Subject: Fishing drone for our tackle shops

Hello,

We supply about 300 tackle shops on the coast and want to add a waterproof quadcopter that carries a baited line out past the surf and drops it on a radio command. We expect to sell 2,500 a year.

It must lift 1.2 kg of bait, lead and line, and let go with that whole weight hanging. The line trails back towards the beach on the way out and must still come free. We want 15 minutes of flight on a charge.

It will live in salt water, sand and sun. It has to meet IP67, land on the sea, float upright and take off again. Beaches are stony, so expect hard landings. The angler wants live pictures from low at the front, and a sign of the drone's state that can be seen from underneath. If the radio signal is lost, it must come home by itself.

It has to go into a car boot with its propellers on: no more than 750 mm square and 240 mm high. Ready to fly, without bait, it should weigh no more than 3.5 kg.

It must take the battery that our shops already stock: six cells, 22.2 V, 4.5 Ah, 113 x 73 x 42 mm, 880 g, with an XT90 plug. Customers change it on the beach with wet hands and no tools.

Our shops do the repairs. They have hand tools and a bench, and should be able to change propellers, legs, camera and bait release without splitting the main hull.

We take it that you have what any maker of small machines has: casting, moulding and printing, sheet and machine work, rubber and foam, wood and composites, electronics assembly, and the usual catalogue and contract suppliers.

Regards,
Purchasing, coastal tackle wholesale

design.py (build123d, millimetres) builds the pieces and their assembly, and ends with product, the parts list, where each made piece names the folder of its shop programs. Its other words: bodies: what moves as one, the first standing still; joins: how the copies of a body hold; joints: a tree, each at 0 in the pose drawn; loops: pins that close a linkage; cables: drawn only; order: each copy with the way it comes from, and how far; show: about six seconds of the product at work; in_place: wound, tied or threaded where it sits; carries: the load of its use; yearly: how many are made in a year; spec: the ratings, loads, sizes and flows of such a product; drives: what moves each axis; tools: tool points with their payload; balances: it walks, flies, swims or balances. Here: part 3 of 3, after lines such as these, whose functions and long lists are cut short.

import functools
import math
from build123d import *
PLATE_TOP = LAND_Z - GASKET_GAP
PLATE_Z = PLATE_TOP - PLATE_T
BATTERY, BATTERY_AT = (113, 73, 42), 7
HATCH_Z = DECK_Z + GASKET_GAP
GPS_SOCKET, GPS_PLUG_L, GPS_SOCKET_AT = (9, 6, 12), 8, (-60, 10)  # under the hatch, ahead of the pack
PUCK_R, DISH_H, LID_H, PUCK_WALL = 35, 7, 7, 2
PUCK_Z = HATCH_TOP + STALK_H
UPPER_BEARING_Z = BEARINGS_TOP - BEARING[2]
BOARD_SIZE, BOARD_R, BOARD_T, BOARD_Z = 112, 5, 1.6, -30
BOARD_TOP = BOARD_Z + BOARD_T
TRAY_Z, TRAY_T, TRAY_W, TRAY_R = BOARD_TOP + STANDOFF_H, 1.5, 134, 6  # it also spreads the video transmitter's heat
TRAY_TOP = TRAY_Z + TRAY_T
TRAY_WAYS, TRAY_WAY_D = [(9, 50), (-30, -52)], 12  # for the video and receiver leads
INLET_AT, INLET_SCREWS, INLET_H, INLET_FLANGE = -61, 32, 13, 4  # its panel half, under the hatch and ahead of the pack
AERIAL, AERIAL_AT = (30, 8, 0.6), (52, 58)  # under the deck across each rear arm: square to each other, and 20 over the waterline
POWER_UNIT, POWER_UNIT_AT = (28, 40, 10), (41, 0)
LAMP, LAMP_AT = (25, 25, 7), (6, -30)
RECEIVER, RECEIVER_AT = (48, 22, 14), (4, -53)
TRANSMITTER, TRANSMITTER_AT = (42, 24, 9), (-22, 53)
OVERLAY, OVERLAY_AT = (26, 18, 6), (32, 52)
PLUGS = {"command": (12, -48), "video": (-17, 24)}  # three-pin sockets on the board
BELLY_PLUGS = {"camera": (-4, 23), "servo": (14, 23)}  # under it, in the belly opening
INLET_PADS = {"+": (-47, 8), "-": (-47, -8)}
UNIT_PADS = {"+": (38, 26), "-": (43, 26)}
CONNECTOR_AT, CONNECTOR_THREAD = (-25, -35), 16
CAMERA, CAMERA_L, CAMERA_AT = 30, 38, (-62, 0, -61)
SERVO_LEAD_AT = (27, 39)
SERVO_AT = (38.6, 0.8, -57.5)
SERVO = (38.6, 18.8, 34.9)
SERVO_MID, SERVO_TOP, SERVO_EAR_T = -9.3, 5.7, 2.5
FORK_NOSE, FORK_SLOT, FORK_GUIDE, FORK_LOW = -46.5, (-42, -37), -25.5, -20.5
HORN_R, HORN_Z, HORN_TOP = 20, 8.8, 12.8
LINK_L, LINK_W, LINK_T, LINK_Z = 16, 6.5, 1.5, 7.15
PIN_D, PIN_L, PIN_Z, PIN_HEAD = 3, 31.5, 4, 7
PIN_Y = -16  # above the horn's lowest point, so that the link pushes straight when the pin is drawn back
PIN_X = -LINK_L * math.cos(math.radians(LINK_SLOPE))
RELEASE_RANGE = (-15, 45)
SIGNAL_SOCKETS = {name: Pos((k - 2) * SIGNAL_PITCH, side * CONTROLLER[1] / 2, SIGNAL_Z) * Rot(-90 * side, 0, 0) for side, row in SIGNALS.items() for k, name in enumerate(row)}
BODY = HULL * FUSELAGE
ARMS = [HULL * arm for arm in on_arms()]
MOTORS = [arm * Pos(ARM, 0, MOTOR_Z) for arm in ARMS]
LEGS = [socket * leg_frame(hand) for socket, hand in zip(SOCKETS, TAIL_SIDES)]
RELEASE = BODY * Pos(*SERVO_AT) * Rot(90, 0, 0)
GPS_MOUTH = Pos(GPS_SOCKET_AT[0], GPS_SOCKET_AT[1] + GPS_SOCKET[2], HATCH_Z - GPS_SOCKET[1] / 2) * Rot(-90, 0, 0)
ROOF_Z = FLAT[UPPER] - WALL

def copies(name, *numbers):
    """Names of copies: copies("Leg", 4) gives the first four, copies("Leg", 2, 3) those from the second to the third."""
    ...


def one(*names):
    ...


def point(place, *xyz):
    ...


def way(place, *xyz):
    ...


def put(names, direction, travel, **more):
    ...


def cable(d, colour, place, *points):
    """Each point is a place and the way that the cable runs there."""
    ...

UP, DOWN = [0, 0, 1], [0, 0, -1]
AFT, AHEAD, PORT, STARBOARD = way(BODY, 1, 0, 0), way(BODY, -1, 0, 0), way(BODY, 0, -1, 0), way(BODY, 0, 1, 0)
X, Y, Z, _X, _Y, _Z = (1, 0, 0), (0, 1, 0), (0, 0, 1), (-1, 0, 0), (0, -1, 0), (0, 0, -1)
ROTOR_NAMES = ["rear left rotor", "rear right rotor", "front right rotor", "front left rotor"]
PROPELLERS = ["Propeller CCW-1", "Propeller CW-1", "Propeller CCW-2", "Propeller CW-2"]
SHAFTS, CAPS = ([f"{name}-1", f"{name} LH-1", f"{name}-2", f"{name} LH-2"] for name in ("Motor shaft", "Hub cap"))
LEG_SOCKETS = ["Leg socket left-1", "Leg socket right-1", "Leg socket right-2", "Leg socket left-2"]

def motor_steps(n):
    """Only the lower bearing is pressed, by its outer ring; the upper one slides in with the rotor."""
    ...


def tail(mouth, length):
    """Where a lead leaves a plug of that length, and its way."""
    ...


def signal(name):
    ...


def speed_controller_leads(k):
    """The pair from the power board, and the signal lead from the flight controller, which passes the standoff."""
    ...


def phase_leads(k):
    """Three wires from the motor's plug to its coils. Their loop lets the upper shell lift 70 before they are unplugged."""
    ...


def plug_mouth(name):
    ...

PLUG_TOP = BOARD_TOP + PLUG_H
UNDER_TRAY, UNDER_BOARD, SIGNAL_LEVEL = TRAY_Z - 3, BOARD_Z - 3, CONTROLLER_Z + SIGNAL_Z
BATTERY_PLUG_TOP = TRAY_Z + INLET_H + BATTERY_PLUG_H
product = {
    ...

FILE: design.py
    "bodies": {
        "airframe": ["Lower shell-1"],
        **{name: [PROPELLERS[k], SHAFTS[k], CAPS[k], *(f"{piece}-{k + 5}" for piece in ("Bearing inner ring", "Drive pin")),
                  *(f"{piece}-{k + 1}" for piece in ("Bearing inner ring", "Bearing spacer", "Drive pin", "Motor rotor", "Motor magnets", "Motor bell", "Shaft washer", "Shaft screw with thread lock", "Hub washer"))]
           for k, name in enumerate(ROTOR_NAMES)},
        "horn": one("Servo output", "Servo horn", "Horn screw", "Pivot screw"),
        "link": ["Release link-1"],
        "pin": ["Release pin-1", "Pivot screw-2"],
    },
    "joins": [
        # The knurled brass inserts are set hot, and the plastic flows into their knurls
        *[[insert, socket, "press"] for insert, socket in zip(copies("Lock insert", 4), LEG_SOCKETS)],
        *[[insert, "Upper shell-1", "press"] for insert in copies("Shell insert", 28) + copies("Hatch insert", 6)],
        *[[insert, "Lower shell-1", "press"] for insert in copies("Socket insert", 16) + copies("Belly insert", 8) + copies("Board insert", 4)],
        *[[f"{piece}-{n + k}", f"{seat}-{n}", how] for n in range(1, 5) for piece, k, seat, how in (
            ("Bearing outer ring", 4, "Motor post", "press"), ("Motor stator", 0, "Motor post", "glue"), ("Motor rotor", 0, "Motor bell", "glue"),
            ("Drive pin", 0, "Motor bell", "press"), ("Drive pin", 4, "Motor bell", "press"), ("Foot", 0, "Leg", "glue"))],
        *[[grommet, "Upper shell-1", "press"] for grommet in copies("Motor lead grommet", 4)],  # 0.7 larger than its hole
        *[[shaft, bell, "press"] for shaft, bell in zip(SHAFTS, copies("Motor bell", 4))],
        # The speed controllers and the units on board and tray sit on thin double-sided tape, the video transmitter on thermal tape, and peel off
        *[[esc, "Lower shell-1", "glue"] for esc in copies("Speed controller", 4)],
        *[[unit, "Power board-1", "glue"] for unit in one("Controller pad", "Power unit", "Status lamp")],
        ["Flight controller-1", "Controller pad-1", "glue"],
        *[[unit, "Tray-1", "glue"] for unit in one("Receiver", "Video transmitter", "Overlay module", "Pack pad") + copies("Pack buffer", 4)],
        *[[aerial, "Upper shell-1", "glue"] for aerial in copies("Receiver aerial", 2)],
        ["GPS socket-1", "Hatch-1", "glue"],
        *[[plug, "Power board-1", "solder"] for plug in copies("Board plug", 2) + one("Camera plug", "Servo plug")],
        *[[piece, "GPS dish-1", "glue"] for piece in one("GPS stalk", "GPS lid", "GPS and compass module")],
        ["GPS stalk-1", "Hatch-1", "glue"],  # its three screws hold it; the bed of sealant only keeps water out
        *[[piece, "Camera case-1", "glue"] for piece in one("Camera window", "Camera")],  # the camera is turned until its horizon lies level, before the glue sets
        *[[strap, piece, "tie"] for strap in copies("Battery strap", 2) for piece in one("Battery", "Tray")],  # closed on their own hooks and loops
        # Plugs are held by their sprung contacts, and pulled by hand
        ["Battery plug-1", "Battery inlet-1", "press"],
        ["GPS plug-1", "GPS socket-1", "press"],
        *[[plug, esc, "press"] for plug, esc in zip(copies("Motor plug", 4), copies("Speed controller", 4))],
        *[[plug, "Flight controller-1", "press"] for plug in copies("Signal plug", len(SIGNAL_SOCKETS))],
        ["Servo horn-1", "Servo output-1", "press"],
    ],
    "joints": [
        *[{"name": name, "type": "hinge", "on": "airframe", "moves": name, "at": point(motor, 0, 0, UPPER_BEARING_Z), "axis": DOWN if k % 2 else UP} for k, (name, motor) in enumerate(zip(ROTOR_NAMES, MOTORS))],
        {"name": "release", "type": "hinge", "on": "airframe", "moves": "horn", "at": point(RELEASE, 0, 0, SERVO_TOP), "axis": PORT, "range": list(RELEASE_RANGE)},
        {"name": "link", "type": "hinge", "on": "horn", "moves": "link", "at": point(RELEASE, 0, -HORN_R, LINK_Z + LINK_T / 2), "axis": PORT},
        {"name": "pin", "type": "slide", "on": "airframe", "moves": "pin", "at": point(RELEASE, FORK_GUIDE, PIN_Y, PIN_Z), "axis": AFT, "range": [-5.4, 13.8]},
    ],
    "loops": [{"between": ["link", "pin"], "at": point(RELEASE, PIN_X, PIN_Y, LINK_Z + LINK_T / 2), "axis": PORT}],
    "drives": [
        *[{"joint": name, "by": [f"Motor stator-{k + 1}", f"Motor magnets-{k + 1}"], "rated": 0.25, "peak": 0.45, "speed": 42000} for k, name in enumerate(ROTOR_NAMES)],
        {"joint": "release", "by": ["Release servo-1", "Servo output-1"], "rated": 0.4, "peak": 1.18, "speed": 428},
    ],
    "tools": [{"on": "Release pin-1", "at": point(RELEASE, sum(FORK_SLOT) / 2, PIN_Y, PIN_Z), "payload_kg": 1.2}],
    "carries": [{"on": ["Release pin-1"], "newtons": 12}],
    "balances": True,  # it flies
    # Pack rail, 22.2 V, 15 A in the unladen hover, 56 A at full throttle and 73 A with all four motors at their peak torque: battery, XT90 (the only switch), 12 AWG silicone wire,
    # 80 A fuse on the power board, a 16 AWG pair to each 40 A speed controller, and from its MR30 socket three 18 AWG phases to each motor, which takes 18 A at its peak.
    # 5 V from the power unit, behind a 2 A fuse: flight controller, and through it the receiver, GPS and compass, and status lamp. It sends each speed controller its pulses,
    # and the overlay module its position, height, heading and the pack's voltage, which the power unit measures.
    # 6 V from the power board, behind a 2 A fuse: release servo, on a three-pin lead whose pulses come from the flight controller through the board.
    # 12 V from the power board, behind a 1 A fuse: camera, through the sealed connector; overlay module and video transmitter.
    # The pack has no protection board: on low voltage the flight controller lands the aircraft, or flies it home from less than 200 m out, and the pack is charged outside it, through its balance plug.
    # The motors have no brake or encoder, and the aircraft has no stop button: the sticks stop them.
    "cables": [
        *[cable(3.4, colour, BODY, ((BATTERY_AT - BATTERY[0] / 2, side * 27.5, BATTERY_PLUG_TOP + 11), _X), ((INLET_AT, side * 16.5, BATTERY_PLUG_TOP + 11), (0, -side, 0)), ((INLET_AT, side * 5.5, BATTERY_PLUG_TOP), _Z))
          for colour, side in (("red", 1), ("black", -1))],
        *[cable(3.4, colour, BODY, ((INLET_AT, math.copysign(5.5, y), TRAY_Z - INLET_FLANGE - 2), _Z), ((x, y, BOARD_TOP + 1.7), X)) for colour, (x, y) in zip(("red", "black"), INLET_PADS.values())],
        *[lead for k in range(4) for lead in speed_controller_leads(k) + phase_leads(k)],
        *[cable(1.6, colour, BODY, ((x, POWER_UNIT[1] / 2, BOARD_TOP + 6), Y), ((x, y, BOARD_TOP), _Z)) for colour, (x, y) in zip(("red", "black"), UNIT_PADS.values())],
        cable(2, "black", BODY, signal("power unit"), ((20, 33, BOARD_TOP + 10), (1, 0, -0.3)), ((31, POWER_UNIT[1] / 2, BOARD_TOP + 7), _Y)),
        cable(1.6, "black", BODY, signal("lamp"), ((-15, -31, SIGNAL_LEVEL - 3), (-1, -0.5, -0.7)), ((-19, -35, BOARD_TOP + 2), _Z), ((LAMP_AT[0] - LAMP[0] / 2, -35, BOARD_Z - 4), X)),
        cable(2, "black", BODY, signal("receiver"), ((-5, -43, SIGNAL_LEVEL), (-0.8, -1, 0)), ((-22, TRAY_WAYS[1][1], SIGNAL_LEVEL - 1), _X), ((*TRAY_WAYS[1], TRAY_TOP), Z),
              ((RECEIVER_AT[0] - RECEIVER[0] / 2, TRAY_WAYS[1][1], TRAY_TOP + 9), X)),
        cable(1.1, "grey", BODY, ((AERIAL_AT[0], -AERIAL_AT[1], ROOF_Z - AERIAL[2]), _Z), ((RECEIVER_AT[0] + RECEIVER[0] / 2, -58, TRAY_TOP + 10), _X)),
        cable(1.1, "grey", BODY, ((*AERIAL_AT, ROOF_Z - AERIAL[2]), _Z), ((74, 25, 14), _Y), ((74, -25, 14), _Y), ((RECEIVER_AT[0] + RECEIVER[0] / 2, -52, TRAY_TOP + 10), _X)),
        # The mast's lead ends in its socket under the hatch. The loop of the lead from there lets the hatch lift 80, to be unplugged.
        cable(2.4, "black", BODY, ((0, 0, PUCK_Z + PUCK_WALL), _Z), ((0, 0, HATCH_Z + 6.7), _Z), ((-8.2, 0, HATCH_Z - 1.5), _X), ((GPS_SOCKET_AT[0] + 10, 0, HATCH_Z - 1.5), _X),
              ((*GPS_SOCKET_AT, HATCH_Z - GPS_SOCKET[1] / 2), Y)),
        cable(2.4, "black", BODY, tail(GPS_MOUTH, GPS_PLUG_L), ((-61, 38.3, 28.5), (-0.1, 0.2, -1)), ((-66, 53, 18), (-0.4, 1, -0.2)), ((-79, 64, 15), (-1, 0, -0.2)), ((-88, 52, 9), (0, -1, -0.4)),
              ((-70, 31, -8), (1, -0.5, -0.6)), ((-50, 28, SIGNAL_LEVEL), X), ((-18, 33, SIGNAL_LEVEL - 1), X), (signal("GPS")[0], _Y)),
        cable(2, "white", BODY, signal("command"), ((9.5, -41, UNDER_TRAY), (0.4, -1, 0)), ((*PLUGS["command"], PLUG_TOP), _Z)),
        cable(2, "white", BODY, signal("overlay"), ((2, 41, SIGNAL_LEVEL - 1), (0.4, 1, 0)), ((TRAY_WAYS[0][0], TRAY_WAYS[0][1] - 1.5, TRAY_TOP - 1), (0.8, 0.2, 1)),
              ((OVERLAY_AT[0] - OVERLAY[0] / 2, 49, TRAY_TOP + 4), X)),
        cable(2, "yellow", BODY, ((*PLUGS["video"], PLUG_TOP), Z), ((-14.5, 31.5, UNDER_TRAY), (0.3, 1, 0)), ((-9, 44, UNDER_TRAY - 1), (0.7, 1, -0.2)), ((1, 51, UNDER_TRAY - 1.5), (1, 0.2, 0.2)),
              ((TRAY_WAYS[0][0] - 0.5, TRAY_WAYS[0][1] + 1.2, TRAY_TOP - 1), (0.7, 0, 1)), ((OVERLAY_AT[0] - OVERLAY[0] / 2, 53, TRAY_TOP + 4), X)),
        cable(2, "yellow", BODY, ((OVERLAY_AT[0] - OVERLAY[0] / 2, 59, TRAY_TOP + 3.5), _X), ((TRANSMITTER_AT[0] + TRANSMITTER[0] / 2, 59, TRAY_TOP + 3.5), _X)),

        cable(2, "yellow", BODY, ((CONNECTOR_AT[0] - 1.75, CONNECTOR_AT[1] + 3.8, UNDER_BOARD + 1), Y), ((-35, 0, UNDER_BOARD), Y), ((-27, 9, UNDER_BOARD), X), ((-19, 0, UNDER_BOARD), _Y),
              ((-11.5, -9, UNDER_BOARD), X), ((BELLY_PLUGS["camera"][0], 0, UNDER_BOARD), Y), (plug_mouth("camera"), Y)),
        cable(3, "black", BODY, ((CAMERA_AT[0] - 8.5, 0, CAMERA_AT[2]), X), ((CAMERA_AT[0] + 4, 0, CAMERA_AT[2]), X), ((-38, 0, -48.5), (1, -0.1, 0.1)), ((-10, -8, -52), (1, -0.4, -0.3)),
              ((3, -22, -62), (0, -1, -0.5)), ((CONNECTOR_AT[0] + 16, CONNECTOR_AT[1], PLATE_TOP - 27.5), _X)),
        cable(2.5, "black", BODY, ((SERVO_LEAD_AT[0], SERVO_AT[1] + SERVO[2] - SERVO_TOP, SERVO_AT[2] + 2), Y), ((*SERVO_LEAD_AT, PLATE_Z - 2), Z), ((*SERVO_LEAD_AT, PLATE_TOP), Z),
              ((SERVO_LEAD_AT[0], 30.5, UNDER_BOARD + 1), _Y), ((32, -2, UNDER_BOARD), _Y), ((23, -11, UNDER_BOARD), _X), ((BELLY_PLUGS["servo"][0], -2, UNDER_BOARD), Y), (plug_mouth("servo"), Y)),
    ],
    "order": [
        *[step for n in range(1, 5) for step in motor_steps(n)],
        {"group": "top", "steps": [
            {"put": ["Upper shell-1"]},
            put(copies("Shell insert", 28), DOWN, 8),
            put(copies("Hatch insert", 6), UP, 8),
            put(copies("Motor lead grommet", 4), UP, 8),
            put(copies("Motor O-ring", 16), UP, 8),
            *[put(f"@motor {n}", UP, 12) for n in range(1, 5)],
            put(copies("Motor plate", 4), DOWN, 12),
            put(copies("Motor screw", 16), DOWN, 22),
            put(copies("Receiver aerial", 2), DOWN, 38)]},
        {"group": "board", "steps": [
            {"put": ["Power board-1"]},
            put(copies("Board plug", 2), UP, 8),
            put(one("Controller pad", "Power unit"), UP, 8),
            put("Flight controller-1", UP, 8),
            put(copies("Signal plug", 5), PORT, 8),
            put(copies("Signal plug", 6, 10), STARBOARD, 8),
            put(one("Status lamp", "Camera plug", "Servo plug"), DOWN, 8),
            put("Battery inlet-1", UP, 8)]},  # on its two short leads
        {"group": "tray", "steps": [
            {"put": ["Tray-1"]},
            put(copies("Tray grommet", 2), UP, 6),
            put(copies("Pack buffer", 2), AFT, 6),
            put(copies("Pack buffer", 3, 4), AHEAD, 6),
            put(one("Receiver", "Video transmitter", "Overlay module", "Pack pad"), UP, 12)]},
        {"group": "camera", "steps": [
            {"put": ["Camera case-1"]},
            put("Camera window-1", AFT, 40),
            put("Camera-1", AFT, 38),
            put("Camera O-ring-1", AFT, 5),
            put("Camera bracket-1", AFT, 5),
            put("Camera grommet-1", AFT, 6),
            put(copies("Camera screw", 4), AFT, 16)]},
        {"group": "lever", "steps": [
            {"put": ["Servo horn-1"]},
            put("Release link-1", STARBOARD, 6),
            put("Pivot screw-1", STARBOARD, 8)]},
        {"group": "release", "steps": [
            {"put": ["Release frame-1"]},
            put("Release pin-1", AFT, 25),
            put(one("Release servo", "Servo output"), STARBOARD, 35),
            put(copies("Servo screw", 4), STARBOARD, 32),
            put("@lever", PORT, 8),
            put(["Horn screw-1", "Pivot screw-2"], PORT, 10)]},
        {"group": "belly", "steps": [
            {"put": ["Belly plate-1"]},
            put(one("Servo lead grommet", "Connector O-ring") + copies("Sealing washer", 6), UP, 8),
            put("Connector socket-1", UP, 14),
            put("Connector nut-1", DOWN, 10),
            put("@release", DOWN, 8),
            put(copies("Frame screw", 4), UP, 10),
            put("@camera", DOWN, 8),
            put(copies("Bracket screw", 2), UP, 10),
            put(copies("Bracket nut", 2), DOWN, 34),
            put(one("Connector plug", "Connector ring"), DOWN, 14)]},
        {"group": "hatch", "steps": [
            {"put": ["Hatch-1"]},
            put(one("Vent O-ring", "GPS stalk"), UP, 6),
            put("Vent-1", UP, 9),
            put(one("Vent nut") + copies("Stalk screw", 3), DOWN, 9),
            put("GPS dish-1", UP, 12),
            put("GPS and compass module-1", UP, 10),
            put("GPS lid-1", UP, 8),
            put("GPS socket-1", DOWN, 6),
            put("GPS plug-1", STARBOARD, 8)]},
        {"put": ["Lower shell-1"]},
        put(copies("Socket insert", 16) + copies("Belly insert", 8), DOWN, 18),
        put(copies("Board insert", 4) + copies("Speed controller", 4), UP, 36),
        put("@board", UP, 40),
        put(copies("Standoff", 4), UP, 38),
        put("@tray", UP, 18),
        put(copies("Tray screw", 4) + copies("Inlet screw", 2), UP, 18),
        put(one("Seam ring") + copies("Column O-ring", 28), UP, 6),
        *[put(f"Motor plug-{k + 1}", way(arm, *_X), 8) for k, arm in enumerate(ARMS)],  # with the upper shell held above
        put("@top", UP, 40),
        put(copies("Shell screw", 28), DOWN, 46),
        *[step for k, leg in enumerate(LEGS) for step in (
            {"group": f"socket {k + 1}", "steps": [{"put": [LEG_SOCKETS[k]]}, put(f"Lock insert-{k + 1}", way(leg, *X), 6)]}, put(f"@socket {k + 1}", DOWN, 18))],
        put(copies("Socket screw", 16), DOWN, 22),
        *[put(f"{piece}-{k + 1}", way(leg, *direction), travel) for k, leg in enumerate(LEGS) for piece, direction, travel in (("Leg", Z, 16), ("Leg lock screw", X, 8), ("Foot", Z, 25))],
        put("Belly gasket-1", DOWN, 5),
        put("@belly", DOWN, 16),
        put(copies("Belly thumb screw", 8), DOWN, 12),
        put("Battery-1", UP, 50),
        {"put": copies("Battery strap", 2), "in_place": "threaded"},  # threaded through the tray before it goes in, and closed now
        put("Battery plug-1", UP, 50),
        put("Hatch gasket-1", UP, 5),
        put("@hatch", UP, 8),
        put(copies("Hatch thumb screw", 6), UP, 12),
        put(PROPELLERS, UP, 20),
        put(copies("Hub washer", 4), UP, 12),
        put(CAPS, UP, 12),
    ],
    "show": [
        {"move": {name: 720 for name in ROTOR_NAMES}, "seconds": 2, "steady": True},
        {"move": {**{name: 1440 for name in ROTOR_NAMES}, "release": RELEASE_RANGE[1]}, "seconds": 1.5, "steady": True},
        {"move": {name: 1800 for name in ROTOR_NAMES}, "seconds": 1, "steady": True},
        {"move": {**{name: 2520 for name in ROTOR_NAMES}, "release": 0}, "seconds": 1.5, "steady": True},
    ],
    "spec": {"grams": 2740, "volts": 22.2, "watts": 330, "ip": 67, "run_hours": 0.25, "rpm": 7000, "use": "outdoor, wet",
             "work": [{"drive": "release", "by": "motor", "out": "pin", "travel": 15, "newtons": 12, "rated": 1180}]},
}
